**Hand-over note: transfer cart for a hoist bay**

The buyer is an integrator fitting out one customer's hall. He needs a low-voltage rail transfer cart: a powered flat car that takes a load from under a hoist to the next bay. He lays the track, so the cart should arrive wired and ready to set on the rails. We expect to build about 60 a year for such sites.

- **Load:** 10 t, round, 950 mm across. The hoist may be 35 mm out, but the load must come to rest within 10 mm. The hook hangs 190 mm from the middle of the parking place, toward the feed end. Men need 400 mm of deck all round the load.
- **Track:** 1,435 mm gauge, 18 kg/m rail, 70 m long, falling up to 1 in 100. Dry, dusty hall.
- **Supply:** 36 V three-phase, 80 A, on three conductor rails 435 mm apart, the middle one on the track's centreline. Their tops lie 87 mm above the running rails, give or take 10, with 2 mm steps at joints.
- **Duty:** 25 m/min; 30 laden trips a day, 300 days a year, for ten years.
- **Size:** at most 2.6 m wide and 2.8 m long over everything; deck no more than 620 mm above the rails; 40 mm clear under it.
- **Mass:** under 2.2 t. It is slung into place empty.
- **Safety:** stops within 0.5 m, and by itself at both track ends. A stop button within 3 m, walking round the cart. No restart when power returns. A dead cart can be pushed clear.
- **Control:** from beside the cart or from a distance.

Mid-priced: it must be sound, not fancy.

We have the usual fabricator's shop: welding, cutting, folding, machining, grinding and painting, with lathes for bars up to a metre. Foundries, forges, moulders, heat treaters and drive and electrical dealers supply the rest.

## Design

**What the off-centre load does**

Ten tonnes is 98.1 kN, and it doesn't sit in the middle. With 400 mm of standing room beyond a 475 mm radius, and the centre 190 off, the deck must be at least 2 × (190 + 475 + 400) = 2,130 long. I take 2,300, with a wheelbase of 1,800. The nearer axle then carries 98.1 × 1,090 / 1,800 = 59 kN of the payload. With its share of a 1.9 t cart, each of its bearings sees about 34 kN. That axle has no drive, so I call it the idle axle. I size the frame for one and a half times the payload, because hoists don't always set down softly.

The load has to centre itself. Four 20 mm plates stand round the hook's point, their inner edges sloping from a radius of 518 at the top to 480 at the deck. They catch a load that is 43 mm out and leave it 5 mm of play toward a stop, or 7 between two. Their backs stand on a radius of 550; on 570, the one at the feed end would leave a man only 960 − 570 = 390 mm.

**Frame and wheels**

The first choice is where the bearings go. Outside the wheels they are easy to reach, but the main girders must follow them, and the clear span between these grows to about 1,580. The cross member under the load's middle takes about half the load. On that span it would see 24.5 kN × (790 − 237) mm = 13.5 kN m. A 140 mm channel of 78 cm³ then reaches 174 MPa, and passes S235's yield at the overload. With the bearings inside, 585 from the middle, the span is 1,020, the moment 6.7 kN m and the stress 86 MPa. I put them inside.

Two box girders, 150 × 200 × 14 in S355, stand right over the bearings. Six cross members join them, and twelve outriggers reach to a skirt of 200 mm channel. Seven 50 mm square tubes lie on top and carry the 10 mm deck. Everything is sawn or laser-cut and MAG welded; at 60 a year no dedicated tooling would pay. Slots in the deck let it be welded down to the girders and tubes from above.

A wheel of 300 tread and 340 flange would rise into the outriggers if the bearings hung straight from the girders. So short posts, 76 across and 89 long, drop the bearing pads and keep the flange's top 28 mm below the frame's underside. The deck comes out 558 above the rail.

The pads are faced to one level after welding, because welding pulls them out of line. Small blocks then locate each bearing foot with 0.2 mm of play at each end.

I use UCP216 pillow blocks, rated 72 kN dynamic and 53 kN static. Laden life is (72 / 34)³ = 9.5 million turns; at 0.94 m a turn that is 8,900 km. The duty asks for 30 × 70 m × 300 × 10 = 6,300 km. The static margin is only 53 / 34 = 1.6.

The axles are 80 mm 42CrMo4. Even if the rail bore at the tread's outer edge, 185 from the bearing, the moment would be 34 × 0.185 = 6.3 kN m, and the stress about 125 MPa. The bar is 1,556 long and our lathe takes a metre. I could buy turning outside. Instead I mill and grind the seats here, and screw a pinned stud into each end for the wheel nuts. The price is four extra studs and pins a cart.

At 240 wheels a year, forging dies are hard to justify, so the wheels are sand-cast in the same steel, milled, hardened at the rim and ground. Each is keyed and pressed up to a shoulder that sets the gauge, and nuts hold it there.

**Moving 12 tonnes on dusty rails**

At 1% rolling resistance, 11.9 t needs 1.2 kN on the level and 2.3 kN up the slope. A 1.5 kW motor at 1,420 rpm gives 10.1 N m. Through 52.75 : 1 at 90% that is 480 N m on the axle, or 3.2 kN at the rail. A 1.1 kW motor would give 2.3 kN and leave nothing over. Speed is 26.9 rpm × 0.942 m = 25.4 m/min.

One driven axle is enough: it carries 48 kN laden, and at a friction of 0.12 it grips with 5.8 kN.

A chain drive would be cheaper to buy. But ground clearance keeps its sprocket under about 220 mm, and the starting torque of 1,050 N m would then pull at 9.5 kN, in dust, on a chain that needs adjusting. I choose a hollow-shaft reducer rated 1,500 N m, keyed on the axle between two collars. Its arm reacts 420 from the axle between rubber buffers, with 1,050 / 0.42 = 2.5 kN. It sits 230 off the centreline, clear of the conductor rails.

The brake is spring-applied, 16 N m. It gives 16 × 52.75 / 0.15 = 5.6 kN at the rail. Running downhill laden, the slope cancels the rolling resistance, so the cart slows at about 0.47 m/s² and needs 0.19 m, plus some 0.1 m while the brake falls in. On the fall nothing else holds a released cart, so the hand release springs back when let go; one man holds it while others push. But its lever ends 190 in from the cart's edge, and that man would be in the cart's path. A pull must bring it out to the cart's side.

**Power from three bare rails**

A motor wound for 36 V would be special, and its contactors would have to break 39 A. A 5 kVA transformer on the cart raises the supply to 380 V, so motor and switchgear are catalogue goods at 3.7 A. It hangs in a cradle of 40 mm tube on one side; the control box hangs on the other.

Each collector is a 48 mm plunger in a greased sleeve, pushed down by a spring with 55 N when out and 120 N when in. Its stroke is 30, and 87 mm over the rails is the middle of it. The brass shoe is ramped at both ends, 3.2 mm high, for the joints. A laminate plate and nylon bushes insulate each collector from its hanger.

The leads are 25 mm². All three share one steel conduit so that their fields cancel; one phase alone would heat the tube. The 380 V cable crosses in a second conduit to a padlockable main switch.

A pendant or a radio drives the cart, chosen by a key switch. Stop buttons sit on the box door, on the pendant and on two stations at opposite corners. Any of them drops the main contactor. That contactor holds itself in, so returning power does not restart the cart. Two limit switches each block one direction.

**Building and servicing it**

The frame is welded, its pads are machined, and it is painted. The reducer goes on the drive axle before the bearings and wheels, which shut it in. Each wheelset then bolts up from below with four M20 bolts, and comes out the same way, the driven one once its torque arm and cables are undone. Transformer, control box and collectors follow, then cables and an insulation test. A worn shoe comes off with four screws; the box door lifts off its pins.

**Against the brief**

- 10 t payload: met by the frame at one and a half times the load, with 1.5 × 86 = 129 MPa of 235 in the cross member and 31.6 kN m / 455 cm³ = 70 of 355 in the girders. The bearings' margin of 1.6 asks for a gentle set-down and level rails: at that overload each takes 49 kN of 53. How level must be worked out from the frame's stiffness and agreed with the buyer, or larger bearings fitted.
- Centring: missed as yet. The stops catch 43 mm and leave at most 7, but the cart must stand within 8 mm of its place. Full speed won't park it that closely, with 0.1 m gone before the brake bites: a frequency converter must give it a creep speed, to be tested.
- Room round the load: met, about 480 at the narrowest beside the stops. Behind the stop at the feed end 960 − 550 = 410 is free, enough to spare for the weld there.
- Gauge: met, with 7.5 mm of play a side.
- Slope: met, 2.3 kN of 3.2.
- Conductors: height met with new shoes, ±15 mm of stroke; after 5 mm of wear a shoe no longer reaches the lowest rails and must be changed. 2 mm joints met with new shoes; after 1.2 mm of wear the ramps are under 2 mm high and must be recut.
- Supply: 39 A for the motor when running, met. Missed at the start, which draws 20 × 380 / 36 = 211 A for a moment. That is over twice the 80 A on offer, and the converter must keep it below; the fuses and the voltage drop over 70 m are to be tested.
- Speed: met, 25.4 m/min at rated load.
- Ten years' duty: met for the bearings by calculation, on level rails; shoe wear to be tested. Not shown for the axles: their stress reverses 6.7 million times, so fatigue at the bearing seats and wheel shoulders must be worked out.
- Width and length: met, 2,348 and 2,520 over beacons, ring clips and collectors.
- Deck height: met, 558.
- Clearance: met, 46 under the transformer's bolt heads.
- Mass: estimated at 1.9 t, to be weighed.
- Slinging: to be tested. Two rings may carry 13 kN each, which would bend clips 8 mm thick to an estimated 190 MPa. The rings serve the empty cart only. S355 may break at 470, a margin of 2.5 where lifting gear asks for four, or 470 / 4 = 117 MPa. So the clips are 12 mm thick, cut down from 100 × 12 angle. Their legs span 6% more, and see 190 × (8 / 12)² × 1.06 = 90 MPa, a margin of five.
- Stopping: about 0.3 m calculated, to be tested.
- Track ends: met, once the integrator sets the cams to hold the switches open over the last 0.5 m; fixed end stops should back them up.
- Stop buttons: missed as yet. It is 2.45 m along the skirt from the farthest point, but (4.89 + 3 × 0.47) / 2 = 3.15 m for a man who walks 0.3 m clear of it, round the corners. A third station must go on the free corner at the feed end.
- No restart: met.
- Pushing clear: missed as yet. The brake can be released by hand, but only from the cart's end, in its path. There is no towing eye either; at up to 2.3 kN, a laden cart needs one at each end.
- Control near and far: met.
- Dust: to be tested. Box, bearings and reducer are sealed; transformer, brake and collector sleeves are open to it.
- Price: not costed.

One weakness stays open: direct on line, the motor starts with up to 7 kN at the rail, while the driven axle grips with 5.8 kN laden and little over 1 kN empty. Its wheels may slip briefly at any start, and when empty at stops too. The converter must ease the starts, at a price, and slow the cart at ordinary stops before the brake falls in. At an emergency stop the empty cart may still slide; the wear on its treads is to be tested.

Still open, and not yet in the model below:

- Pull for the brake release: its way past the wheel and bearing, its stroke and its force must be worked out.
- Converter: the control box's rail is nearly full, so its room, cooling and wiring must be worked out.
- Third stop station and towing eyes: their places and fixings.

No cart is released before these, the axles' fatigue and the bearings' load are settled.

design.py (build123d, millimetres) builds the pieces and their assembly, and ends with product, the parts list, where each made piece names the folder of its shop programs. Its other words: bodies: what moves as one, the first standing still; joins: how the copies of a body hold; joints: a tree, each at 0 in the pose drawn; stops: copies that meet at the end of a range; couples: gears, screws, belts and cables; rolls: how it runs on the floor; springs: their two ends; cables: drawn only; order: each copy with the way it comes from, and how far; show: about six seconds of the product at work; along: threaded on before the wire is fixed; carries: the load of its use; yearly: how many are made in a year; spec: the ratings, loads, sizes and flows of such a product; drives: what moves each axis; tools: tool points with their payload; unit: two parts of one bought reducer or screw. Part 1 of 4:

FILE: design.py
"""Low-voltage rail transfer cart, 10 t: three-phase, 36 V, one driven axle."""
import math

from build123d import *


# Track and wheels. x runs across the track, y along it; the cart stands on its flanges.
GAUGE, SIDE_PLAY, WHEELBASE = 1435, 7.5, 1800  # standard gauge, 18 kg/m rail
TREAD_D, FLANGE_D, FLANGE_T, WHEEL_W = 300, 340, 20, 80
FLANGE_R, ROOT_R, RIM_CHAMFER = 6, 5, 3
HUB_D, HUB_H, LEAD_IN = 120, 10, 1
WHEEL_X = GAUGE / 2 - SIDE_PLAY - FLANGE_T
HUB_START, HUB_END = WHEEL_X - HUB_H, WHEEL_X + WHEEL_W + HUB_H
AXLE_Z = FLANGE_D / 2
IDLE_Y, DRIVE_Y = -WHEELBASE / 2, WHEELBASE / 2

# Pillow block UCP216
BEARING_X = 585
BLOCK_H, BLOCK_L, BLOCK_W, BLOCK_FOOT, BLOCK_BOLTS = 88.9, 292, 78, 30, 232
BLOCK_HUB_R, BLOCK_BODY, BLOCK_SLOT = 86, 55, (31, 25)
INSERT_D, INSERT_W, RACE_D, RACE_L, RACE_SHORT = 140, 33, 100, 82.6, 33.3
CHOCK = (20, 45, 12)  # length, width and height of the stop blocks at each end of a foot
CHOCK_PLAY = 0.2  # the foot's cast ends are dressed to fit between them
GRUB, GRUB_IN, GRUB_ANGLES = 12, 14, (60, -60)  # the unit's grub screws have a fine thread, drawn coarse

# Axles. Each is one quenched and tempered bar with ground seats; the laden cart bends it to 130 MPa.
# It is too long for the lathe, so its wheel seats are milled before grinding, and its threaded ends are pinned studs
AXLE_BAR, AXLE_D, THREAD_D, THREAD_PITCH = 81, 80, 68, 2
JOURNAL_D, SLIDING_BORE = AXLE_D + 0.01, AXLE_D + 0.03  # k6 in the bearings; the reducer and its collars are F7
SEAT_D, SEAT_TIGHT, SEAT_ROOT = 70, 0.08, 3  # wheel seat, its press, and the radius at its shoulder
SEAT_LEAD, HUB_DRAW = (3, 0.3), 2  # length and depth of the tapers that lead in, and how far the hub stands proud for its nuts
AXLE_END = HUB_END - HUB_DRAW
JOURNAL_X, REDUCER_SEAT_X = 530, 110  # from here outward the bar is ground
WASHER_D, WASHER_T, WASHER_BORE = 115, 10, 68.5
ROUND_NUT_D, ROUND_NUT_T = 100, 12  # GB/T 812 M68 x 2, tightened to 400 N m
STUD_L, CENTRE_D = HUB_DRAW + WASHER_T + 2 * ROUND_NUT_T + 5, 8  # the stud's thick end, and its 60 degree centre hole
SHANK_THREAD, SHANK_PITCH, SHANK_L, SHANK_RELIEF = 36, 3, 36, (31.6, 6)  # the neck bears 1300 N m
TAIL_D, TAIL_END, PIN_D, PIN_L, PIN_AT = 30, 68, 12, 65, 53  # the shank's plain end and its cross pin, which the hub shuts in
AXLE_TAP, AXLE_DRILL = 42, 70  # depths
SPACER_D, SPACER_WALL = 95, 7  # sets the bearing's place, and passes the flange's thrust to it
SPACER_L = HUB_START - BEARING_X - RACE_SHORT
WHEEL_KEY = (20, 12, 80, 7.5, 4.9)  # DIN 6885 width, height, length, depth in shaft and hub
DRIVE_KEY = (22, 14, 140, 9, 5.4)  # DIN 6885
WHEEL_KEY_X = (HUB_START + HUB_END) / 2
COLLAR_D, COLLAR_W = 110, 22  # DIN 705 A 80

# Frame
DECK_W, DECK_L, DECK_T = 2200, 2300, 10
BEAM_H, BEAM_FLANGE, BEAM_WALL = 200, 75, 10
PAD_L, PAD_W, PAD_T = 340, 100, 20
POST_D, POST_WALL, POST_H = 76, 12, 89
PAD_Z = AXLE_Z + BLOCK_H
FRAME_Z = PAD_Z + PAD_T + POST_H
DECK_Z = FRAME_Z + BEAM_H
TOP_Z = DECK_Z + DECK_T
INNER_L = DECK_L - 2 * BEAM_FLANGE
GIRDER_W, GIRDER_WALL, GIRDER_R = 150, 14, 20
CROSS_H, CROSS_FLANGE, CROSS_WALL = 140, 60, 8
CROSS_YS = (-1000, -600, -200, 200, 600, 1000)  # backs of the cross members
CROSS_Z = FRAME_Z + BEAM_WALL
CROSS_L = 2 * BEARING_X - GIRDER_W
OUTRIGGER_H = 120  # it stays 30 over the side channel's underside, clear of a rolled flange's taper and root
OUTRIGGER_Z = CROSS_Z + CROSS_H - OUTRIGGER_H
OUTRIGGER_L = DECK_W / 2 - BEAM_WALL - BEARING_X - GIRDER_W / 2
OUTRIGGER_X = BEARING_X + (GIRDER_W + OUTRIGGER_L) / 2
STRINGER, STRINGER_WALL, STRINGER_R = 50, 6, 9
STRINGER_XS = (-875, -425, -215, 0, 215, 425, 875)
SEAM_L, SEAM_W, SEAM_PITCH = 250, 10, 640  # slot welds in staggered rows; weld fills them flush, and they are drawn open
SEAM_ROWS = ((0, 4), (215, 3), (425, 4), (630, 3), (875, 4))  # distance from the middle, slots in the row
STOP_FOOT, STOP_TOP, STOP_H, STOP_T = 70, 32, 95, 20
STOP_Y, STOP_R = -190, 550  # middle of the four load stops, and the circle of their backs, which leaves 410 to the deck's end
RING_Y, RING_Z = 580, FRAME_Z + 115
RING_BAR, RING_R, RING_CORNER, RING_SIDE = 16, 43, 24, 12
CLIP_LEG, CLIP_WALL, CLIP_L, RING_PLAY = 44, 12, 35, 0.3  # the clips are cut down from 100 x 12 angle

# Cradle and transformer
TUBE, TUBE_WALL, TUBE_R = 40, 4, 6
CRADLE_Y, CRADLE_SPAN, CRADLE_L, CRADLE_POST = -390, 210, 380, 256
CRADLE_TOP = FRAME_Z - CRADLE_POST
CRADLE_X = DECK_W / 2 - CRADLE_L / 2
HEADER_L = DECK_W / 2 - BEAM_FLANGE - BEARING_X - GIRDER_W / 2
TRAFO_X, TRAFO_BOLTS, TRAFO_L, TRAFO_H = 865, 140, 280, 246
CORE_T, CORE_LIMB, YOKE_H, FOOT_T, FOOT_W = 70, 46, 46, 3, 180
COIL_W, COIL_L, COIL_R, COIL_PITCH, CHEEK_T = 150, 92, 26, 96, 4
COIL_H = TRAFO_H - 2 * YOKE_H - 2 * CHEEK_T
TRAFO_POLES = (-35, -15, 5, 28)  # three 36 V terminals and the 380 V outlet
TRAFO_EARTH = 44  # the terminal of its star point and core
CRUSH_D, CRUSH_HOLE = 14, 14.2  # sleeves that carry the feet's bolts through the cradle's tubes
TRAFO_TERMINAL = (-72, 226)  # their face and height

# Collectors
COLLECTOR_PITCH = 435
COLLECTOR_XS = (-COLLECTOR_PITCH, 0, COLLECTOR_PITCH)
HANGER_W, HANGER_FLANGE, HANGER_WALL, HANGER_H = 160, 63, 6.5, 195
MOUNT_DROP, MOUNT_BOLTS = 82, 104
MOUNT_Z = FRAME_Z - MOUNT_DROP
INSULATOR_H, INSULATOR_T = 125, 10
MOUNT_W, MOUNT_H, MOUNT_T = 145, 100, 10
BUSH_D, BUSH_T = 40, 8
BUSH_NECK, BUSH_NECK_L, BUSH_BORE, BUSH_HOLE = 17.4, 18, 10.5, 18
SLEEVE_D, SLEEVE_L, SLEEVE_BORE, SLEEVE_FLAT, SLEEVE_DROP = 60, 160, 48.5, 1.5, 198  # the bore is packed with grease
SLEEVE_Y = -DECK_L / 2 - INSULATOR_T - MOUNT_T - SLEEVE_D / 2
SLEEVE_Z = FRAME_Z - SLEEVE_DROP
WEB_AT, WEB_T, WEB_BORE = 106, 10, 24.5  # the spring's seat inside the sleeve
PLUNGER_D, PLUNGER_OUT, HEAD_L = 48, 40, 85
PLUNGER_L, STEM_D, STEM_THREAD, STEM_THREAD_L = 70, 24, 16, 26
STEM_RELIEF = (13, 4)  # diameter and width
HEAD_TAP, HEAD_DRILL = 32, 40  # depths
PEG_D, PEG_L, PEG_HOLE = 19.4, 6, 20  # locates the plunger in the shoe plate
STROKE = 30  # the shoes work at mid-stroke, on conductors 87 above the running rails
GUIDE_AT, GUIDE_SEAT, GUIDE_BOLT_L = 17, 20, 35
GROOVE_W, GROOVE_DEPTH = 10.4, 4  # the guide bolt runs in it
SPRING_D, SPRING_WIRE, SPRING_COILS, SPRING_FREE = 32, 2.5, 7, 101  # 55 N when out, 120 N when in
SPRING_L = WEB_AT + PLUNGER_OUT - PLUNGER_L
STEM_TOP = PLUNGER_OUT + WEB_AT + WEB_T
PLUNGER_Z = SLEEVE_Z - PLUNGER_OUT
SHOE_L, SHOE_W, SHOE_H, SHOE_PLATE_T = 110, 70, 30, 8
SHOE_LEAD, SHOE_SLOPE = 12, 15  # length and angle of the ramps that lift it over a conductor's joints
SHOE_SCREWS = [(sx * 23, sy * 35) for sy in (1, -1) for sx in (-1, 1)]  # at full stroke 7 of air is left between live heads and the hanger
SHOE_TAP, SHOE_DRILL = 17, 20  # depths; they leave 8 to wear
LUG_T, LUG_PALM, LUG_L, LUG_D, LUG_RISE = 3, 27, 48, 14, 12

# Sounder guard
GUARD_W, GUARD_DEEP, GUARD_H, GUARD_T = 160, 100, 188, 3
GUARD_HOLE, GUARD_PITCH, GUARD_COUNT = 20, 29, 5
SOUNDER_D, SOUNDER_L, SOUNDER_SCREWS, SOUNDER_TAP, SOUNDER_IN = 80, 105, 56, 14, 52

# Drive
REDUCER_X, REDUCER_TILT = 230, 15  # clear of the conductor rails
STAGES = ((3, 58, 26), (2, 67, 15), (1.5, 90, 17))  # module, wheel, pinion, from the axle up
STAGE_FACES = ((-55, -5), (0, 30), (35, 55))
CENTRES = [sum(m * (wheel + pinion) / 2 for m, wheel, pinion in STAGES[:k]) for k in range(4)]
CASE_R, CASE_W, CASE_WALL = 100, 140, 10
QUILL_D, QUILL_L, LAYSHAFT_D, INPUT_D, ADAPTER_AT = 105, 180, 26, 40, 120
INPUT_BEARING = (68, 15, 80)  # 6008: diameter, width and place
ARM_REACH, ARM_T, ARM_W = 420, 20, 70  # torque lug on the case
BUFFER_D, BUFFER_H, BUFFER_SQUEEZE, BUFFER_BORE = 60, 27, 3, 21
BUFFER_TUBE, BUFFER_TUBE_WALL, BUFFER_WASHER = 22, 4.5, (14, 58, 6)  # the washer is DIN 1052
BUFFER_BOLT = 12  # class 8.8, tightened to 80 N m against the tube
BRACKET_W, BRACKET_T = 80, 20
BRACKET_FROM, BRACKET_TO = CROSS_YS[3] - CROSS_FLANGE, CROSS_YS[4]
ARM_Y, ARM_TOP = DRIVE_Y - ARM_REACH, CROSS_Z - BRACKET_T - BUFFER_H
BUFFER_STACK = 2 * BUFFER_H + ARM_T
MOTOR_FLANGE, MOTOR_FLANGE_T, MOTOR_SPIGOT, MOTOR_BOLTS = 200, 11, 130, 165  # IEC 90L B5
SPIGOT_PLAY = 0.05
MOTOR_SHAFT, MOTOR_SHAFT_L, MOTOR_D, MOTOR_NECK, MOTOR_L = 24, 50, 174, 54, 215
STATOR_D, ROTOR_D, STACK_AT, STACK_L, COWL_L = 135, 80, -120, 90, 118
MOTOR_BOX, MOTOR_BOX_AT, MOTOR_BOX_TOP, MOTOR_GLAND_Y = 98, -112, 134, 108
BRAKE_D, BRAKE_L, BRAKE_SCREWS, BRAKE_BORE = 128, 57.4, 112, 20  # 16 N m
BRAKE_FLANGE, BRAKE_DISC, BRAKE_PLATE, BRAKE_GAP, FAN_GAP = 9, 9, 7, 0.2, 22
YOKE_R, YOKE_T, YOKE_W, YOKE_AT, YOKE_PIN = 68, 4, 14, 42, 8  # the brake's hand release
RELEASE_L, RELEASE_D, RELEASE_SWING = 340, 10, 10  # its lever ends over the axle, 190 in from the cart's end

# Control box; its own axes: X along the door, Y up, Z out from its back
BOX_L, BOX_H, BOX_DEEP, BOX_T, BOX_LIP = 680, 240, 160, 2, 17
BOX_GAP, BOX_RELIEF = 0.2, 1  # at the folded corners
BOX_X, BOX_Y, BOX_DROP = -850, CROSS_YS[3], 30  # the open door lifts off its pins under the side channel
BOX_Z = FRAME_Z - BOX_DROP - BOX_H / 2
ANGLE_LEG, ANGLE_WALL, ANGLE_L, ANGLE_BOLTS = 80, 6, 230, 180
END_LIP_W, END_LIP_L = BOX_LIP - BOX_T, BOX_H - 2 * BOX_LIP - 0.6  # strips that complete the gasket's seat
DOOR_GAP, DOOR_RIM, DOOR_PLAY, DOOR_SWING = 6, 22, 2, 170
GASKET_T, GASKET_W, GASKET_IN = 8, 10, 5  # squeezed by a quarter
HINGE_D, HINGE_L, HINGE_PIN, HINGE_PIN_L, HINGE_Y = 12, 60, 7, 22, 65
HINGE_NOSE = 7.5  # each half stands on its nose, so that the other runs clear
HINGE_X, HINGE_Z = BOX_L / 2 + HINGE_NOSE, BOX_DEEP + DOOR_GAP - HINGE_NOSE
DOOR_LIFT = HINGE_PIN_L + 1  # the door's lower rim leaves room to hang it on its pins
DOOR_FACE = BOX_DEEP + DOOR_GAP + BOX_T
DOOR_L, DOOR_H = BOX_L / 2 + HINGE_X + 2, BOX_H + 2 * (DOOR_PLAY + BOX_T) + DOOR_LIFT
DOOR_X = (DOOR_L - BOX_L) / 2
DOOR_STOP, DOOR_STOP_AT = (30, 10, 50), 500  # width, thickness and length, and distance from the hinges
LATCH_X, LATCH_HOLE, LATCH_FLATS = -290, 22.5, 20.2  # the usual cut-out of a cabinet's quarter-turn lock
LATCH_THREAD, LATCH_GRIP, LATCH_SQUARE, TONGUE_L, TONGUE_W, TONGUE_T = 22, 18, 8, 45, 19, 4
HANDLE_L, HANDLE_W, HANDLE_RISE = 80, 14, 36  # the lock's T-handle
KEEPER_T, KEEPER_FLAT, KEEPER_RAMP, KEEPER_SLOPE, KEEPER_Y = 3, 18, 25, 11, 4  # its ramp draws the door onto the gasket
BUTTON_Y, BUTTON_XS, BUTTON_HOLE = 60, (150, 60, 0), 22.5  # stop, pendant or radio, lamp
ISOLATOR_AT, ISOLATOR_W, ISOLATOR_L = (15, 112), 48, 55  # the main switch: height and depth on the end wall, and its sizes
PANEL_L, PANEL_H, PANEL_AT, STANDOFF_D = 640, 150, 12, 8.7
PANEL_SCREWS = [(sx * 250, sy * 62) for sx in (-1, 1) for sy in (-1, 1)]
RAIL_L, RAIL_H, RAIL_SCREWS = 640, 7.5, (-300, 0, 300)  # TS 35 mounting rail
RAIL_TOP = PANEL_AT + BOX_T + RAIL_H
GEAR = {  # place on the rail, width, height, depth, poles
    "feed": (292, 50, 50, 48, 8), "breaker": (239, 54, 82, 70, 3), "control": (193, 36, 82, 70, 2),
    "supply": (154, 40, 90, 92, 4), "stations": (108, 50, 50, 48, 8), "main": (60, 45, 78, 84, 4), "forward": (14, 45, 78, 84, 4),
    "reverse": (-32, 45, 78, 84, 4), "overload": (-78, 45, 70, 78, 4), "radio": (-147, 90, 86, 58, 8),
    "limits": (-218, 50, 50, 48, 8), "diode": (-254, 13, 60, 54, 2), "motor": (-290, 50, 50, 48, 8)}
WIRE_ROWS, WIRE_LANE, LANE_PITCH = (24, 40), 57, 3.2  # power and control terminals over the rail, and the wires' lanes
GLAND_Y, GLAND_PITCH = 96, 36
GLAND_SIZES = {20: (25, 27, 9, 12), 16: (19, 23, 8, 6)}  # across flats, height, thread length, cable
GLAND_ROWS = (("feed", (20, 16)), ("limits", (16, 16)), ("motor", (20, 16)), ("stations", (16, 20, 16)))
GLANDS = [(GEAR[row][0] + ((len(sizes) - 1) / 2 - k) * GLAND_PITCH, size) for row, sizes in GLAND_ROWS for k, size in enumerate(sizes)]
GLAND_THREAD = 1.5
AERIAL_AT, AERIAL_D = (-92, 95), 12  # height and depth on the end wall

# Stop stations with beacons, on the skirt at two opposite corners, and the pendant in its holster
STATION_AT, STATION_Z = 880, FRAME_Z + 140
STATION_L, STATION_W, STATION_H, STATION_BASE, STATION_WALL = 160, 70, 53, 27, 3
STATION_PITCH, STATION_SCREWS, STATION_ENTRY = 96, (140, 50), 16  # stop to beacon, fixing holes, and the cable's hole behind
STOP_HEAD, BEACON_D, BEACON_H = (40, 39), 50, 55  # a mushroom's diameter and height
HOLSTER_L, HOLSTER_W, HOLSTER_H, HOLSTER_Y, HOLSTER_Z = 600, 90, 60, 110, FRAME_Z + 8
PENDANT_L, PENDANT_W, PENDANT_H, PENDANT_SLEEVE, PENDANT_AT = 210, 66, 56, 40, 188
PENDANT_BUTTONS, PENDANT_STOP = (-25, 20, 65), -75  # start, forward and reverse
PENDANT_CABLE, HANK_TURNS, HANK_R, HANK_L, HANK_AT = 12, 5, 48, 130, -175  # its 3 m lead, wound up beside it
PENDANT_Y, PENDANT_Z = BOX_Y - GEAR["stations"][0], HOLSTER_Z + BOX_T + PENDANT_CABLE / 2 + 2 * HANK_R  # where the lead leaves the skirt

# Cable ways, earths and limit switches
CONDUIT_D, CONDUIT_WALL, CONDUIT_L, CROSS_CONDUIT_L = 34, 3, 460, 1340
LEAD_D, LEAD_OFFSET, LEAD_PITCH = 11, 45, 13
LEAD_CONDUIT_D, LEAD_CONDUIT_Y = 48, -760  # the three phases share one tube, so that their fields cancel
LEAD_STUD, SIGNAL_STUD_Z = (295, -1085), FRAME_Z + 34  # clips under the end channel, and inside the skirt
SIDE_STUD_YS, REAR_STUD_XS = (-400, 780), (-250, 780)
PLUG_TIGHT, PLUG_L, PLUG_FLANGE = 0.8, 16, 4  # rubber bushes that grip the cables at the conduits' ends
POWER_CABLE, CONTROL_CABLE = (12, -5), (6, 7)  # diameter, and offset in a shared conduit
TRAY_L, TRAY_W, TRAY_H, TRAY_T, TRAY_NOTCH = 1360, 130, 42, 3, (64, 28)
MOTOR_CONDUIT_X, CROSS_CONDUIT_X = -430, -20
MOTOR_CONDUIT_Y, CROSS_CONDUIT_Y = BOX_Y - GEAR["motor"][0], BOX_Y - GEAR["feed"][0]
WELD_STUD_L, WELD_STUD_FOOT, FLANGE_NUT_H = 16, 1, 6  # ISO 13918 PT and DIN 6923, M6
RING_TERMINAL_T, RING_TERMINAL_L, RING_TERMINAL_D = 0.8, 21.5, 4.9
LOOM_D, LOOM_CLIP_T = 8, 2  # the door's loom, and the foot of a cable clip
SWITCH_Y, SWITCH_Z, SWITCH_SCREWS, ROLLER_OUT = 380, 196, (30, 60), 24  # EN 50041 switches
SWITCH_PITCH = 120  # the track's cams, 90 over the rails, pass either side of the pillow blocks and under the axles
SWITCH_PLATE = (170, 220, 8)

HEX = {4: (7, 2.8, 3.2), 5: (8, 3.5, 4.7), 6: (10, 4, 5.2), 8: (13, 5.3, 6.8), 10: (16, 6.4, 8.4), 12: (18, 7.5, 10.8),
       20: (30, 12.5, 18)}  # across flats, head, nut
LOCK_NUTS = {4: 5, 8: 9.2, 10: 11.4}  # heights, ISO 10511
WASHER_8, LARGE_WASHER_10 = (8.4, 16, 1.6), (10.5, 30, 2.5)  # bore, outside, thickness: ISO 7089 and 7093
LOCK_WASHERS = {5: (5.4, 9, 1.8), 6: (6.5, 10.8, 1.8), 8: (8.7, 13.5, 2.5), 10: (10.7, 21, 2.5), 12: (13, 19.5, 2.5),
                20: (21.4, 39, 3.4)}  # wedge-locking pairs, DIN 25201
CLEAR = {4: 4.5, 5: 5.5, 6: 6.6, 8: 9, 10: 11}
X, Y, Z = Vector(1, 0, 0), Vector(0, 1, 0), Vector(0, 0, 1)
UP = (Align.CENTER, Align.CENTER, Align.MIN)
DOWN = (Align.CENTER, Align.CENTER, Align.MAX)
SIDES = (-1, 1)


def at(origin, z=Z, x=None):
    """The place of a copy: its origin, and where its own z and x point."""
    return Location(Plane(origin, x_dir=x or (Y if abs(z.X) > 0.9 else X), z_dir=z))


def turned(points):
    """A solid of revolution about z, from (radius, z) points."""
    with BuildPart() as solid:
        with BuildSketch(Plane.XZ):
            Polygon(*points, align=None)
        revolve(axis=Axis.Z)
    return solid.part


def drill_point(diameter, angle=140):
    return diameter / 2 / math.tan(math.radians(angle / 2))


def tapped_hole(size, pitch, tapped, drilled, angle=140):
    """A blind tapped hole that runs from z = 0 along +z, with its drill's point."""
    core = round(size - pitch, 1) / 2
    return turned([(0, 0), (size / 2, 0), (size / 2, tapped), (core, tapped), (core, drilled), (0, drilled + drill_point(2 * core, angle))])


def channel(width, flange, wall, length):
    """Rolled channel along z, its back on y = 0."""
    with BuildPart() as bar:
        with BuildSketch():
            Rectangle(width, flange, align=(Align.CENTER, Align.MIN))
            with Locations((0, wall)):
                Rectangle(width - 2 * wall, flange, align=(Align.CENTER, Align.MIN), mode=Mode.SUBTRACT)
        extrude(amount=length / 2, both=True)
    return bar.part


def box_tube(width, height, wall, radius, length):
    with BuildPart() as bar:
        with BuildSketch():
            RectangleRounded(width, height, radius)
            RectangleRounded(width - 2 * wall, height - 2 * wall, radius - wall, mode=Mode.SUBTRACT)
        extrude(amount=length / 2, both=True)
    return bar.part


def round_tube(diameter, wall, length):
    with BuildPart() as bar:
        Cylinder(diameter / 2, length)
        Cylinder(diameter / 2 - wall, length, mode=Mode.SUBTRACT)
    return bar.part


def angle_bar(leg, wall, length):
    with BuildPart() as bar:
        with BuildSketch():
            Polygon((0, 0), (leg, 0), (leg, wall), (wall, wall), (wall, leg), (0, leg), align=None)
        extrude(amount=length / 2, both=True)
    return bar.part


def folded_u(plane, width, height, t, length, lip=0):
    """Sheet folded to a U at a radius of one thickness, with lips turned in if asked."""
    tall = height if lip else height + 4 * t
    with BuildPart() as sheet:
        with BuildSketch(plane):
            with Locations((0, tall / 2)):
                RectangleRounded(width, tall, 2 * t)
                RectangleRounded(width - 2 * t, tall - 2 * t, t, mode=Mode.SUBTRACT)
            with Locations((0, height - (t if lip else 0))):
                Rectangle(width - 2 * lip, 4 * t, align=(Align.CENTER, Align.MIN), mode=Mode.SUBTRACT)
        extrude(amount=length / 2, both=True)
    return sheet.part


def folded_tray(length, width, deep, lip=0):
    """Four walls folded up from a floor on z = 0, with reliefs at the corners."""
    short = 2 * (BOX_T + BOX_GAP)
    with BuildPart() as tray:
        add(folded_u(Plane.YZ, width, deep, BOX_T, length - short, lip))
        add(folded_u(Plane.XZ, length, deep, BOX_T, width - short))
        with GridLocations(length, width, 2, 2):
            Box(4 * BOX_T, 4 * BOX_T, 2 * BOX_T + BOX_RELIEF, align=UP, mode=Mode.SUBTRACT)
    return tray.part


# ---------------------------------------------------------------- frame

def seam_places():
    rows = sorted({(side * x, count) for x, count in SEAM_ROWS for side in SIDES})
    return [(x, (k - (count - 1) / 2) * SEAM_PITCH) for x, count in rows for k in range(count)]


def make_deck_plate():
    with BuildPart() as deck:
        with BuildSketch():
            Rectangle(DECK_W, DECK_L)
            with Locations(*seam_places()):
                SlotOverall(SEAM_L, SEAM_W, rotation=90, mode=Mode.SUBTRACT)
        extrude(amount=DECK_T)
    return deck.part


def mitred_channel(length):
    with BuildPart() as beam:
        add(channel(BEAM_H, BEAM_FLANGE, BEAM_WALL, length))
        for side in SIDES:
            split(bisect_by=Plane((0, 0, side * length / 2), z_dir=(0, 1, side)), keep=Keep.BOTTOM)
    return beam.part


def make_side_channel():
    return mitred_channel(DECK_L)


def make_end_channel():
    return mitred_channel(DECK_W)


def station_holes(along):
    """Place on a channel's back, thread and pitch of a station's two screws, and of the gland behind it."""
    up = STATION_Z - FRAME_Z - BEAM_H / 2
    screws = [((up + k * STATION_SCREWS[1] / 2, 0, along - k * STATION_SCREWS[0] / 2), 5, 0.8) for k in SIDES]
    return [*screws, ((up, 0, along), 16, GLAND_THREAD)]


CONTROL_HOLES = [*station_holes(-STATION_AT), ((PENDANT_Z - FRAME_Z - BEAM_H / 2, 0, PENDANT_Y), 20, GLAND_THREAD)]
REAR_HOLES = station_holes(STATION_AT)


def tapped_channel(length, holes):
    with BuildPart() as beam:
        add(mitred_channel(length))
        for place, size, _ in holes:
            with Locations(at(place, Y)):
                Cylinder(size / 2, BEAM_WALL, align=UP, mode=Mode.SUBTRACT)
    return beam.part


def make_control_channel():
    return tapped_channel(DECK_L, CONTROL_HOLES)


def make_rear_channel():
    return tapped_channel(DECK_W, REAR_HOLES)


def make_girder():
    return box_tube(GIRDER_W, BEAM_H, GIRDER_WALL, GIRDER_R, INNER_L)


def make_cross_member():
    return channel(CROSS_H, CROSS_FLANGE, CROSS_WALL, CROSS_L)


def make_outrigger():
    return channel(OUTRIGGER_H, CROSS_FLANGE, CROSS_WALL, OUTRIGGER_L)


def make_box_outrigger():
    with BuildPart() as beam:
        add(make_outrigger())
        with Locations(*[at((-OUTRIGGER_H / 2, CROSS_FLANGE / 2, side * ANGLE_BOLTS / 2), X) for side in SIDES]):
            Cylinder(8 / 2, CROSS_WALL, align=UP, mode=Mode.SUBTRACT)  # M8
    return beam.part


def make_stringer():
    return box_tube(STRINGER, STRINGER, STRINGER_WALL, STRINGER_R, INNER_L)


def make_pedestal_post():
    return round_tube(POST_D, POST_WALL, POST_H)


def make_bearing_pad():
    with BuildPart() as pad:
        Box(PAD_L, PAD_W, PAD_T, align=UP)
        with GridLocations(BLOCK_BOLTS, 0, 2, 1):
            Hole(20 / 2)  # M20, for a UCP216 foot
    return pad.part


def make_bearing_chock():
    with BuildPart() as chock:
        Box(*CHOCK)
    return chock.part


def make_load_stop():
    with BuildPart() as stop:
        with BuildSketch():
            Polygon((0, 0), (STOP_FOOT, 0), (STOP_TOP, STOP_H), (0, STOP_H), align=None)
        extrude(amount=STOP_T)
    return stop.part


def make_ring_clip():
    return angle_bar(CLIP_LEG, CLIP_WALL, CLIP_L)


def make_lifting_ring():
    """Forged in one piece; it hangs from its straight top, which lies on x."""
    top, low = RING_R - RING_CORNER, -RING_CORNER - RING_SIDE
    with BuildPart() as ring:
        with BuildLine() as path:
            Line((0, 0), (top, 0))
            RadiusArc((top, 0), (RING_R, -RING_CORNER), RING_CORNER)
            Line((RING_R, -RING_CORNER), (RING_R, low))
            RadiusArc((RING_R, low), (0, low - RING_R), RING_R)
        with BuildSketch(Plane.YZ):
            Circle(RING_BAR / 2)
        sweep(path=path.wire())
        mirror(about=Plane.YZ)
    return ring.part


def cradle_tube(length):
    return box_tube(TUBE, TUBE, TUBE_WALL, TUBE_R, length)


def make_cradle_rail():
    with BuildPart() as rail:
        add(cradle_tube(CRADLE_L))
        with Locations(*[at((0, 0, TRAFO_X - CRADLE_X + side * TRAFO_BOLTS / 2), Y) for side in SIDES]):
            Cylinder(CRUSH_HOLE / 2, TUBE, mode=Mode.SUBTRACT)
    return rail.part


def make_crush_sleeve():
    return round_tube(CRUSH_D, (CRUSH_D - CLEAR[8]) / 2, TUBE)


def make_cradle_post():
    return cradle_tube(CRADLE_POST)


def make_cradle_tie():
    return cradle_tube(CRADLE_SPAN - TUBE)


def make_cradle_header():
    return cradle_tube(HEADER_L)


def make_torque_bracket():
    with BuildPart() as bracket:
        with BuildSketch():
            with Locations((0, (BRACKET_FROM + BRACKET_TO) / 2 - ARM_Y)):
                Rectangle(BRACKET_W, BRACKET_TO - BRACKET_FROM)
        extrude(amount=BRACKET_T)
        Hole(BUFFER_BOLT / 2)  # M12
    return bracket.part


def switch_screws():
    """Two screws for each limit switch, on a diagonal."""
    return [(side * SWITCH_PITCH / 2 + k * SWITCH_SCREWS[0] / 2, k * SWITCH_SCREWS[1] / 2) for side in SIDES for k in SIDES]


def make_switch_bracket():
    width, height, thickness = SWITCH_PLATE
    with BuildPart() as bracket:
        with BuildSketch():
            with Locations((0, FRAME_Z - SWITCH_Z - height / 2)):
                Rectangle(width, height)
        extrude(amount=thickness)
        with Locations(*switch_screws()):
            Hole(5 / 2)  # M5
    return bracket.part


def make_door_stop():
    with BuildPart() as stop:
        Box(*DOOR_STOP)
    return stop.part


def make_conduit():
    return round_tube(CONDUIT_D, CONDUIT_WALL, CONDUIT_L)


def make_lead_conduit():
    return round_tube(LEAD_CONDUIT_D, CONDUIT_WALL, CONDUIT_L)


def make_cross_conduit():
    return round_tube(CONDUIT_D, CONDUIT_WALL, CROSS_CONDUIT_L)


def make_cable_tray():
    with BuildPart() as tray:
        add(folded_u(Plane.YZ, TRAY_W, TRAY_H, TRAY_T, TRAY_L))
        with Locations((LEAD_OFFSET, -TRAY_W / 2, TRAY_H)):
            Box(TRAY_NOTCH[0], 4 * TRAY_T, TRAY_NOTCH[1], align=DOWN, mode=Mode.SUBTRACT)  # the leads come in here
    return tray.part


def make_sounder_guard():
    """Its perforated face lies on z = 0."""
    with BuildPart() as guard:
        add(folded_u(Plane.XZ, GUARD_W, GUARD_DEEP, GUARD_T, GUARD_H))
        with GridLocations(GUARD_PITCH, GUARD_PITCH, GUARD_COUNT, GUARD_COUNT):
            Cylinder(GUARD_HOLE / 2, 2 * GUARD_T, align=UP, mode=Mode.SUBTRACT)
        with Locations(*[at((-GUARD_W / 2, side * SOUNDER_SCREWS / 2, SOUNDER_IN), X) for side in SIDES]):
            Cylinder(CLEAR[5] / 2, GUARD_T, align=UP, mode=Mode.SUBTRACT)
    return guard.part


# ---------------------------------------------------------------- wheelsets

def make_wheel():
    """The flange's back lies on z = 0."""
    bore, hub, tread, flange = SEAT_D / 2, HUB_D / 2, TREAD_D / 2, FLANGE_D / 2
    with BuildPart() as wheel:
        with BuildSketch(Plane.XZ) as section:
            Polygon((bore, -HUB_H), (hub, -HUB_H), (hub, 0), (flange, 0), (flange, FLANGE_T), (tread, FLANGE_T), (tread, WHEEL_W),
                    (hub, WHEEL_W), (hub, WHEEL_W + HUB_H), (bore, WHEEL_W + HUB_H), align=None)
            fillet(section.vertices().group_by(Axis.X)[-1], FLANGE_R)
            fillet(section.vertices().sort_by_distance((tread, FLANGE_T))[0], ROOT_R)
            chamfer(section.vertices().sort_by_distance((tread, WHEEL_W))[0], RIM_CHAMFER)
            chamfer(section.vertices().group_by(Axis.Y)[-1] + [section.vertices().sort_by_distance((hub, -HUB_H))[0]], LEAD_IN)
            chamfer(section.vertices().sort_by_distance((bore, -HUB_H))[0], SEAT_ROOT)  # clears the root of the axle's shoulder
        revolve(axis=Axis.Z)
        with Locations((0, 0, WHEEL_W / 2)):
            Box(bore + WHEEL_KEY[4], WHEEL_KEY[0], WHEEL_W + 2 * HUB_H, align=(Align.MIN, Align.CENTER, Align.CENTER), mode=Mode.SUBTRACT)
    return wheel.part


def keyway(key, diameter, middle):
    width, _, length, depth, _ = key
    with BuildPart() as slot:
        with BuildSketch(Plane((diameter / 2 - depth, 0, middle), x_dir=Z, z_dir=X)):
            SlotOverall(length, width)
        extrude(amount=2 * depth)
    return slot.part


def axle_end(start):
    """The ground outline of one end as (radius, distance from the middle): journal, shoulder and wheel seat, each with its lead-in."""
    journal, seat, (lead, dip) = JOURNAL_D / 2, (SEAT_D + SEAT_TIGHT) / 2, SEAT_LEAD
    return [(AXLE_BAR / 2, start - lead), (journal, start), (journal, HUB_START - lead), (journal - dip, HUB_START), (seat, HUB_START),
            (seat, AXLE_END - lead), (seat - dip, AXLE_END)]


def axle_bar(right):
    """Along z, about the cart's middle; the journal on the right starts at right. The wheels are pressed on up to its shoulders."""
    with BuildPart() as axle:
        with BuildSketch(Plane.XZ) as section:
            Polygon((0, -AXLE_END), *[(r, -z) for r, z in reversed(axle_end(JOURNAL_X))], *axle_end(right), (0, AXLE_END), align=None)
            fillet([section.vertices().sort_by_distance((SEAT_D / 2, side * HUB_START))[0] for side in SIDES], SEAT_ROOT)
        revolve(axis=Axis.Z)
        for side in SIDES:
            add(keyway(WHEEL_KEY, SEAT_D, side * WHEEL_KEY_X), mode=Mode.SUBTRACT)
            with Locations(at((0, 0, side * AXLE_END), -side * Z)):
                add(tapped_hole(SHANK_THREAD, SHANK_PITCH, AXLE_TAP, AXLE_DRILL, 118), mode=Mode.SUBTRACT)
            with Locations(at((0, 0, side * (AXLE_END - PIN_AT)), Y)):
                Cylinder(PIN_D / 2, AXLE_BAR, mode=Mode.SUBTRACT)
    return axle.part


def make_idle_axle():
    return axle_bar(JOURNAL_X)


def make_drive_axle():
    with BuildPart() as axle:
        add(axle_bar(REDUCER_SEAT_X))
        add(keyway(DRIVE_KEY, AXLE_D, REDUCER_X), mode=Mode.SUBTRACT)
    return axle.part


def make_axle_stud():
    """Its shoulder seats on the axle's end, at z = 0."""
    r, lead, shank, tip = THREAD_D / 2, 0.75 * THREAD_PITCH, SHANK_THREAD / 2, 0.75 * SHANK_PITCH
    relief, neck, tail = SHANK_RELIEF[0] / 2, -SHANK_RELIEF[1], TAIL_D / 2
    with BuildPart() as stud:
        add(turned([(0, -TAIL_END), (tail - LEAD_IN, -TAIL_END), (tail, LEAD_IN - TAIL_END), (tail, -SHANK_L), (shank - tip, -SHANK_L),
                    (shank, tip - SHANK_L), (shank, neck), (relief, neck), (relief, 0), (r - LEAD_IN, 0), (r, LEAD_IN), (r, STUD_L - lead),
                    (r - lead, STUD_L), (CENTRE_D / 2, STUD_L), (0, STUD_L - drill_point(CENTRE_D, 60))]))
        with Locations(at((0, 0, -PIN_AT), Y)):
            Cylinder(PIN_D / 2, SHANK_THREAD, mode=Mode.SUBTRACT)
    return stud.part


def make_stud_pin():
    with BuildPart() as pin:
        Cylinder(PIN_D / 2, PIN_L, align=UP)
        chamfer(pin.edges().filter_by(GeomType.CIRCLE), 0.1 * PIN_D)
    return pin.part


def make_wheel_spacer():
    return round_tube(SPACER_D, SPACER_WALL, SPACER_L)


def make_wheel_washer():
    with BuildPart() as washer:
        Cylinder(WASHER_D / 2, WASHER_T, align=UP)
        chamfer(washer.edges().group_by(Axis.Z)[-1], LEAD_IN)
        Hole(WASHER_BORE / 2)
    return washer.part


def make_round_nut():
    with BuildPart() as nut:
        Cylinder(ROUND_NUT_D / 2, ROUND_NUT_T, align=UP)
        chamfer(nut.edges().filter_by(GeomType.CIRCLE), 1.5)
        with PolarLocations(ROUND_NUT_D / 2, 6):
            Box(8, 10, ROUND_NUT_T, align=UP, mode=Mode.SUBTRACT)
        Hole(THREAD_D / 2)
    return nut.part


def make_key(key):
    width, height, length, _, _ = key
    with BuildPart() as bar:
        with BuildSketch():
            SlotOverall(length, width)
        extrude(amount=height)
        chamfer(bar.faces().sort_by(Axis.Z)[0].edges() + bar.faces().sort_by(Axis.Z)[-1].edges(), 0.7)
    return bar.part


def make_set_collar():
    with BuildPart() as collar:
        Cylinder(COLLAR_D / 2, COLLAR_W)
        Hole(SLIDING_BORE / 2)
        chamfer(collar.edges().filter_by(GeomType.CIRCLE), LEAD_IN)
        with Locations(at((0, 0, 0), X)):
            Cylinder(12 / 2, COLLAR_D, align=UP, mode=Mode.SUBTRACT)  # M12
    return collar.part


def make_bearing_housing():
    """The foot lies on z = 0, the shaft along y."""
    with BuildPart() as housing:
        with BuildSketch():
            RectangleRounded(BLOCK_L, BLOCK_W, 0.2 * BLOCK_W)
        extrude(amount=BLOCK_FOOT)
        fillet(housing.edges().group_by(Axis.Z)[-1], 3)
        with BuildSketch(Plane.XZ):
            with Locations((0, BLOCK_H)):
                Circle(BLOCK_HUB_R)
            with Locations((0, BLOCK_FOOT / 2)):
                Trapezoid(2.15 * BLOCK_HUB_R, BLOCK_H - BLOCK_FOOT / 2, 85, align=(Align.CENTER, Align.MIN))
        extrude(amount=BLOCK_BODY / 2, both=True)
        with Locations(Location((0, 0, BLOCK_H), (0, 50, 0))):  # grease nipple
            Cylinder(5, BLOCK_HUB_R + 4, align=UP)
            Cylinder(3, BLOCK_HUB_R + 11, align=UP)
        with Locations((0, 0, BLOCK_H)):
            Sphere(INSERT_D / 2 + 0.05, rotation=(90, 0, 0), mode=Mode.SUBTRACT)
        with BuildSketch():
            with GridLocations(BLOCK_BOLTS, 0, 2, 1):
                SlotOverall(*BLOCK_SLOT)
        extrude(amount=BLOCK_FOOT, mode=Mode.SUBTRACT)
    return housing.part


def make_bearing_outer_ring():
    with BuildPart() as ring:
        Sphere(INSERT_D / 2)
        Cylinder(INSERT_D, INSERT_W, mode=Mode.INTERSECT)
        Hole(RACE_D / 2 + 0.05)
        with Locations((0, 0, -INSERT_W / 2), (0, 0, INSERT_W / 2)):
            Cylinder(0.44 * INSERT_D, 2.4, mode=Mode.SUBTRACT)  # the seals lie a little deep
    return ring.part


def grub_place(angle, radius):
    return Rot(0, 0, angle) * at((radius, 0, RACE_SHORT - RACE_L + GRUB_IN), X)


def make_bearing_inner_ring():
    with BuildPart() as ring:
        with Locations((0, 0, RACE_SHORT)):
            Cylinder(RACE_D / 2, RACE_L, align=DOWN)
        Hole(AXLE_D / 2)
        chamfer(ring.edges().filter_by(GeomType.CIRCLE), 0.6)
        with Locations(*[grub_place(angle, 0) for angle in GRUB_ANGLES]):
            Cylinder(GRUB / 2, RACE_D, align=UP, mode=Mode.SUBTRACT)
    return ring.part


# ---------------------------------------------------------------- drive

def shaft_place(k):
    """Shaft k of the reducer in its case: 0 is the axle, 3 the motor."""
    return Vector(CENTRES[k], 0).rotate(Axis.Z, REDUCER_TILT)


def pitch_radius(stage, pinion):
    module, *teeth = STAGES[stage]
    return module * teeth[pinion] / 2 - 0.1


def gear_blank(stage, pinion):
    # The reducer's helical gears are drawn as their pitch cylinders
    low, high = STAGE_FACES[stage]
    return turned([(0, low), (pitch_radius(stage, pinion), low), (pitch_radius(stage, pinion), high), (0, high)])


def make_reducer_case():
    """About the axle: x toward the motor, y up, the motor's flange at +z."""
    middle, motor, half = shaft_place(3) / 2, shaft_place(3), CASE_W / 2
    lug_y = ARM_TOP - ARM_T / 2 - AXLE_Z
    with BuildPart() as case:
        with BuildSketch():
            with Locations(middle):
                SlotCenterToCenter(CENTRES[3], 2 * CASE_R, rotation=REDUCER_TILT)
        extrude(amount=half, both=True)
        fillet(case.edges().group_by(Axis.Z)[0] + case.edges().group_by(Axis.Z)[-1], CASE_WALL)
        Cylinder(0.68 * CASE_R, QUILL_L - 10)  # output bearings and lip seals
        with Locations(shaft_place(1), shaft_place(2)):
            Cylinder(32, CASE_W + 16)  # layshaft bearings
        with Locations(Location(middle, (0, 0, REDUCER_TILT))):
            Box(CENTRES[3], 10, CASE_W + 12)  # rib
            with Locations((0, 0, -half - 6)):
                with GridLocations(CENTRES[3] / 3, 1.6 * CASE_R, 4, 2):
                    add(hex_prism(HEX[10][0], 9, 9))  # cover screws
            with Locations(at((-40, CASE_R - 3, 0), Y)):
                add(hex_prism(19, 11, 11))
                Cylinder(6, 22, align=UP)  # breather
            with Locations(at((-40, 3 - CASE_R, 0), -Y)):
                add(hex_prism(19, 11, 11))  # drain plug
        with Locations(motor + Z * ADAPTER_AT):
            Cylinder(55, ADAPTER_AT - half, align=DOWN)
            Cylinder(MOTOR_FLANGE / 2, 16, align=DOWN)
            Cylinder((MOTOR_SPIGOT + SPIGOT_PLAY) / 2, 4, align=DOWN, mode=Mode.SUBTRACT)
            with PolarLocations(MOTOR_BOLTS / 2, 4, 45):
                Cylinder(10 / 2, 16, align=DOWN, mode=Mode.SUBTRACT)  # M10
        with BuildSketch(Plane((ARM_REACH, lug_y, 0), x_dir=X, z_dir=Y)):  # torque lug
            Circle(ARM_W / 2)
            Rectangle(ARM_REACH - motor.X, ARM_W, align=(Align.MAX, Align.CENTER))
            Circle(BUFFER_TUBE / 2 + 3, mode=Mode.SUBTRACT)
        extrude(amount=ARM_T / 2, both=True)
        with BuildSketch():  # the oil room
            with Locations(middle):
                SlotCenterToCenter(CENTRES[3], 2 * (CASE_R - CASE_WALL), rotation=REDUCER_TILT)
        extrude(amount=half - CASE_WALL, both=True, mode=Mode.SUBTRACT)
        Cylinder(QUILL_D / 2 + 0.05, QUILL_L, mode=Mode.SUBTRACT)
        with Locations(shaft_place(1), shaft_place(2)):
            Cylinder(LAYSHAFT_D / 2 + 0.05, CASE_W + 8.2, mode=Mode.SUBTRACT)
        with Locations(motor):
            Cylinder(INPUT_D / 2 + 0.05, ADAPTER_AT, align=UP, mode=Mode.SUBTRACT)
        with Locations(motor + Z * INPUT_BEARING[2]):
            Cylinder(INPUT_BEARING[0] / 2 + 0.05, INPUT_BEARING[1] + 0.1, mode=Mode.SUBTRACT)
    return case.part


def make_reducer_output():
    with BuildPart() as quill:
        Cylinder(QUILL_D / 2, QUILL_L)
        add(gear_blank(0, False))
        Hole(SLIDING_BORE / 2)
        chamfer(quill.edges().filter_by(GeomType.CIRCLE).sort_by(SortBy.RADIUS)[:2], LEAD_IN)
        Box(AXLE_D / 2 + DRIVE_KEY[4], DRIVE_KEY[0], QUILL_L, align=(Align.MIN, Align.CENTER, Align.CENTER), mode=Mode.SUBTRACT)
    return quill.part


def make_reducer_layshaft(stage):
    """The pinion of that stage and the wheel of the next."""
    with BuildPart() as shaft:
        Cylinder(LAYSHAFT_D / 2, CASE_W + 8)
        add(gear_blank(stage, True))
        add(gear_blank(stage + 1, False))
    return shaft.part


def make_reducer_input():
    nose, mouth = STAGE_FACES[2][1], ADAPTER_AT - 5
    with BuildPart() as shaft:
        add(gear_blank(2, True))
        add(turned([(0, nose), (10, nose), (10, nose + 3), (INPUT_D / 2, nose + 3), (INPUT_D / 2, mouth), (0, mouth)]))
        with Locations((0, 0, INPUT_BEARING[2])):
            Cylinder(INPUT_BEARING[0] / 2, INPUT_BEARING[1])
        with Locations((0, 0, ADAPTER_AT)):
            Cylinder(MOTOR_SHAFT / 2, MOTOR_SHAFT_L + 1, align=DOWN, mode=Mode.SUBTRACT)
            Box(8, MOTOR_SHAFT / 2 + 3.3, MOTOR_SHAFT_L, align=(Align.CENTER, Align.MIN, Align.MAX), mode=Mode.SUBTRACT)
    return shaft.part


def make_motor_housing():
    """The flange's face lies on z = 0, the shaft points to +z, the terminal box to +y."""
    with BuildPart() as housing:
        with BuildSketch(Plane.XY.offset(-MOTOR_NECK)):
            Circle(0.44 * MOTOR_D)
            with PolarLocations(0.45 * MOTOR_D, 36):
                Rectangle(0.1 * MOTOR_D - 0.5, 3)
        extrude(amount=MOTOR_NECK - MOTOR_L)
        Cylinder(STATOR_D / 2 + 1, MOTOR_NECK, align=DOWN)
        Cylinder(MOTOR_FLANGE / 2, MOTOR_FLANGE_T, align=DOWN)
        Cylinder(MOTOR_SPIGOT / 2, 3.5, align=UP)
        with PolarLocations(MOTOR_BOLTS / 2, 4, 45):
            Cylinder(6, MOTOR_FLANGE_T, align=DOWN, mode=Mode.SUBTRACT)
        with Locations(at((0, MOTOR_BOX_TOP, MOTOR_BOX_AT), Y)):
            Box(MOTOR_BOX, MOTOR_BOX, MOTOR_BOX_TOP - 0.33 * MOTOR_D, align=DOWN)
            Box(MOTOR_BOX + 4, MOTOR_BOX + 4, 8, align=DOWN)
        with Locations((0, MOTOR_GLAND_Y, MOTOR_BOX_AT - MOTOR_BOX / 2)):
            with GridLocations(32, 0, 3, 1):
                Cylinder(11, 20, align=DOWN)  # glands: motor, brake supply, brake coil
        with Locations((0, 0, STACK_AT)):
            Cylinder(STATOR_D / 2, STACK_L + 56, mode=Mode.SUBTRACT)
        with Locations((0, 0, -10), (0, 0, 20 - MOTOR_L)):
            Cylinder(52 / 2, 15, align=DOWN, mode=Mode.SUBTRACT)  # seats of the 6205 bearings
        Cylinder(13, 3 * MOTOR_L, mode=Mode.SUBTRACT)
    return housing.part


def make_motor_stator():
    with BuildPart() as stator:
        with Locations((0, 0, STACK_AT)):
            Cylinder(STATOR_D / 2 - 6, STACK_L + 48)  # end windings
            fillet(stator.edges().filter_by(GeomType.CIRCLE), 8)
            Cylinder(ROTOR_D / 2 + 3, STACK_L + 48, mode=Mode.SUBTRACT)
            Cylinder(STATOR_D / 2, STACK_L)
            Cylinder(ROTOR_D / 2 + 0.3, STACK_L, mode=Mode.SUBTRACT)
    return stator.part


def make_motor_bearing():
    return round_tube(52, 13.45, 15)


def make_motor_rotor():
    with BuildPart() as rotor:
        Cylinder(MOTOR_SHAFT / 2, MOTOR_SHAFT_L, align=UP)
        chamfer(rotor.edges().group_by(Axis.Z)[-1], LEAD_IN)
        Cylinder(25 / 2, MOTOR_L, align=DOWN)
        Cylinder(BRAKE_BORE / 2, MOTOR_L + COWL_L - 12, align=DOWN)
        with Locations((0, 0, STACK_AT)):
            Cylinder(ROTOR_D / 2, STACK_L)
            Cylinder(ROTOR_D / 2 - 3, STACK_L + 20)  # cage rings
        with Locations((0, MOTOR_SHAFT / 2 + 3, MOTOR_SHAFT_L / 2)):
            Box(8, 7, 40, align=(Align.CENTER, Align.MAX, Align.CENTER))  # key
        with Locations((0, BRAKE_BORE / 2 + 2.5, -MOTOR_L - BRAKE_FLANGE)):
            Box(6, 6, 20, align=(Align.CENTER, Align.MAX, Align.MAX))  # key of the brake's hub
    return rotor.part


def make_motor_fan():
    with BuildPart() as fan:
        Cylinder(0.43 * MOTOR_D, 3, align=UP)
        Cylinder(18, 26, align=UP)
        with PolarLocations(0.26 * MOTOR_D, 9):
            Box(0.33 * MOTOR_D, 2.5, 26, align=UP)
        Hole(BRAKE_BORE / 2)
    return fan.part

def make_motor_cowl():
    """Its rim lies on z = 0."""
    with BuildPart() as cowl:
        Cylinder(MOTOR_D / 2, COWL_L, align=UP)
        fillet(cowl.edges().group_by(Axis.Z)[-1], 9)
        offset(amount=-1.5, openings=cowl.faces().sort_by(Axis.Z)[0])
        with BuildSketch(Plane.XY.offset(COWL_L)):
            for radius in (66, 54, 42, 30):
                Circle(radius + 3.5)
                Circle(radius - 3.5, mode=Mode.SUBTRACT)
            with PolarLocations(0, 3):
                Rectangle(MOTOR_D, 7, mode=Mode.SUBTRACT)
        extrude(amount=-2, mode=Mode.SUBTRACT)
        with Locations(at((0, 0, BRAKE_L - 15), Y)):
            Cylinder(5, MOTOR_D, align=UP, mode=Mode.SUBTRACT)  # way for the brake's lead
        with BuildSketch(Plane((0, 0, YOKE_AT + 8), x_dir=Z, z_dir=-Y)):  # way for the release lever
            SlotCenterToCenter(20, RELEASE_D + 2)
        extrude(amount=MOTOR_D, mode=Mode.SUBTRACT)
    return cowl.part


def make_brake_body():
    """Flange, three spacer sleeves with their screws, and the coil body with its springs."""
    low = BRAKE_FLANGE + BRAKE_DISC + BRAKE_PLATE + BRAKE_GAP
    with BuildPart() as body:
        with Locations((0, 0, low)):
            Cylinder(BRAKE_D / 2, BRAKE_L - low, align=UP)
        chamfer(body.edges().group_by(Axis.Z)[-1], 1.3)
        Cylinder(BRAKE_D / 2, BRAKE_FLANGE, align=UP)
        with PolarLocations(BRAKE_SCREWS / 2, 3, 30):
            Cylinder(5, BRAKE_L + 6, align=UP)
        with Locations(at((0, 0, YOKE_AT), X)):
            Cylinder(YOKE_PIN / 2, 2 * (YOKE_R + YOKE_T))  # pivots of the hand release
        Hole(17.5)
    return body.part


def make_brake_lever():
    """The hand release: a yoke that pivots about x, with its lever toward -y."""
    # The two tie rods by which it draws the pressure plate back, and its return spring, are left out
    with BuildPart() as lever:
        with BuildSketch():
            Circle(YOKE_R + YOKE_T)
            Circle(YOKE_R, mode=Mode.SUBTRACT)
            with Locations((0, YOKE_PIN)):
                Rectangle(MOTOR_D, MOTOR_D, align=(Align.CENTER, Align.MAX), mode=Mode.INTERSECT)
        extrude(amount=YOKE_W / 2, both=True)
        with Locations(at((0, -RELEASE_L, 0), Y)):
            Cylinder(RELEASE_D / 2, RELEASE_L - YOKE_R - YOKE_T / 2, align=UP)
            Cylinder(RELEASE_D, 70, align=UP)  # grip
        fillet(lever.edges().group_by(Axis.Y)[0], 4)
        with Locations(at((0, 0, 0), X)):
            Cylinder(YOKE_PIN / 2 + 0.1, MOTOR_D, mode=Mode.SUBTRACT)
    return lever.part


def make_brake_plate():
    with BuildPart() as plate:
        with BuildSketch(Plane.XY.offset(BRAKE_FLANGE + BRAKE_DISC)):
            Circle(BRAKE_D / 2 - 0.5)
            Circle(17.5, mode=Mode.SUBTRACT)
            with PolarLocations(BRAKE_SCREWS / 2, 3, 30):
                Circle(5.2, mode=Mode.SUBTRACT)
        extrude(amount=BRAKE_PLATE)
    return plate.part


def make_brake_disc():
    with BuildPart() as disc:
        with Locations((0, 0, BRAKE_FLANGE)):
            Cylinder(BRAKE_SCREWS / 2 - 6, BRAKE_DISC, align=UP)
            Cylinder(17, 20, align=UP)
            Cylinder(BRAKE_BORE / 2, 20, align=UP, mode=Mode.SUBTRACT)
            Box(6, BRAKE_BORE / 2 + 2.8, 20, align=(Align.CENTER, Align.MIN, Align.MIN), mode=Mode.SUBTRACT)
    return disc.part


def make_rubber_buffer():
    """At its free height; the bolt draws it down until the tube seats."""
    with BuildPart() as buffer:
        with Locations((0, 0, BUFFER_H / 2)):
            Cylinder(BUFFER_D / 2, BUFFER_H + BUFFER_SQUEEZE)
        fillet(buffer.edges().filter_by(GeomType.CIRCLE), 4)
        Hole(BUFFER_BORE / 2)
    return buffer.part


def make_buffer_tube():
    return round_tube(BUFFER_TUBE, BUFFER_TUBE_WALL, BUFFER_STACK)


# ---------------------------------------------------------------- collectors

def make_hanger():
    with BuildPart() as hanger:
        add(channel(HANGER_W, HANGER_FLANGE, HANGER_WALL, HANGER_H))
        with Locations(*[at((side * MOUNT_BOLTS / 2, 0, HANGER_H / 2 - MOUNT_DROP), Y) for side in SIDES]):
            Cylinder(CLEAR[10] / 2, HANGER_WALL, align=UP, mode=Mode.SUBTRACT)
    return hanger.part


def bushed_plate(width, height, thickness):
    with BuildPart() as plate:
        with BuildSketch():
            Rectangle(width, height)
            with GridLocations(MOUNT_BOLTS, 0, 2, 1):
                Circle(BUSH_HOLE / 2, mode=Mode.SUBTRACT)
        extrude(amount=thickness)
    return plate.part


def make_insulating_plate():
    return bushed_plate(HANGER_W, INSULATOR_H, INSULATOR_T)


def make_sleeve_plate():
    return bushed_plate(MOUNT_W, MOUNT_H, MOUNT_T)


def make_insulating_bush():
    """The flange bears on z = 0."""
    with BuildPart() as bush:
        Cylinder(BUSH_D / 2, BUSH_T, align=UP)
        Cylinder(BUSH_NECK / 2, BUSH_NECK_L, align=DOWN)
        chamfer(bush.edges().group_by(Axis.Z)[0] + bush.edges().group_by(Axis.Z)[-1], LEAD_IN)
        Hole(BUSH_BORE / 2)
    return bush.part


def make_sleeve():
    bore, top = SLEEVE_BORE / 2, WEB_AT + WEB_T
    with BuildPart() as sleeve:
        Cylinder(SLEEVE_D / 2, SLEEVE_L, align=UP)
        chamfer(sleeve.edges().filter_by(GeomType.CIRCLE), LEAD_IN / 2)
        add(turned([(0, 0), (bore + LEAD_IN, 0), (bore, LEAD_IN), (bore, WEB_AT), (WEB_BORE / 2, WEB_AT), (WEB_BORE / 2, top), (bore, top),
                    (bore, SLEEVE_L - LEAD_IN), (bore + LEAD_IN, SLEEVE_L), (0, SLEEVE_L)]), mode=Mode.SUBTRACT)
        with Locations(at((0, SLEEVE_FLAT - SLEEVE_D / 2, GUIDE_AT), -Y)):
            Box(SLEEVE_D, GUIDE_SEAT, SLEEVE_FLAT, align=UP, mode=Mode.SUBTRACT)  # seat of the welded nut
            Cylinder(CLEAR[10] / 2, SLEEVE_D / 2, align=DOWN, mode=Mode.SUBTRACT)
    return sleeve.part


def groove_ends():
    """The middles of the guide groove's round ends: the lower one stops the stroke."""
    rest = PLUNGER_OUT + GUIDE_AT
    return rest - STROKE + (GROOVE_W - 10) / 2, rest + 1


def make_plunger():
    """Its foot lies on z = 0."""
    r, stem, thread, end = PLUNGER_D / 2, STEM_D / 2, STEM_THREAD / 2, STEM_TOP + STEM_THREAD_L
    relief, neck = STEM_RELIEF[0] / 2, STEM_TOP + STEM_RELIEF[1]
    low, high = groove_ends()
    with BuildPart() as plunger:
        add(turned([(0, -PEG_L), (PEG_D / 2 - LEAD_IN, -PEG_L), (PEG_D / 2, LEAD_IN - PEG_L), (PEG_D / 2, 0), (r, 0),
                    (r, PLUNGER_L - LEAD_IN), (r - LEAD_IN, PLUNGER_L), (stem, PLUNGER_L), (stem, STEM_TOP - LEAD_IN), (stem - LEAD_IN, STEM_TOP),
                    (relief, STEM_TOP), (relief, neck), (thread, neck), (thread, end - 1.5), (thread - 1.5, end), (0, end)]))
        with BuildSketch(Plane((0, GROOVE_DEPTH - r, (low + high) / 2), x_dir=Z, z_dir=-Y)):
            SlotCenterToCenter(high - low, GROOVE_W)
        extrude(amount=GROOVE_DEPTH, mode=Mode.SUBTRACT)
    return plunger.part


def make_plunger_head():
    with BuildPart() as head:
        Cylinder(PLUNGER_D / 2, HEAD_L, align=UP)
        chamfer(head.edges().filter_by(GeomType.CIRCLE), LEAD_IN)
        add(tapped_hole(STEM_THREAD, 2, HEAD_TAP, HEAD_DRILL), mode=Mode.SUBTRACT)
    return head.part


def make_collector_spring():
    with BuildPart() as spring:
        Cylinder(SPRING_D / 2, SPRING_L, align=UP)
        Hole(SPRING_D / 2 - SPRING_WIRE)
    return spring.part


def make_shoe_plate():
    with BuildPart() as plate:
        with BuildSketch():
            RectangleRounded(SHOE_W, SHOE_L, 2)
            Circle(PEG_HOLE / 2, mode=Mode.SUBTRACT)
            with Locations(*SHOE_SCREWS):
                Circle(CLEAR[8] / 2, mode=Mode.SUBTRACT)
        extrude(amount=SHOE_PLATE_T)
    return plate.part
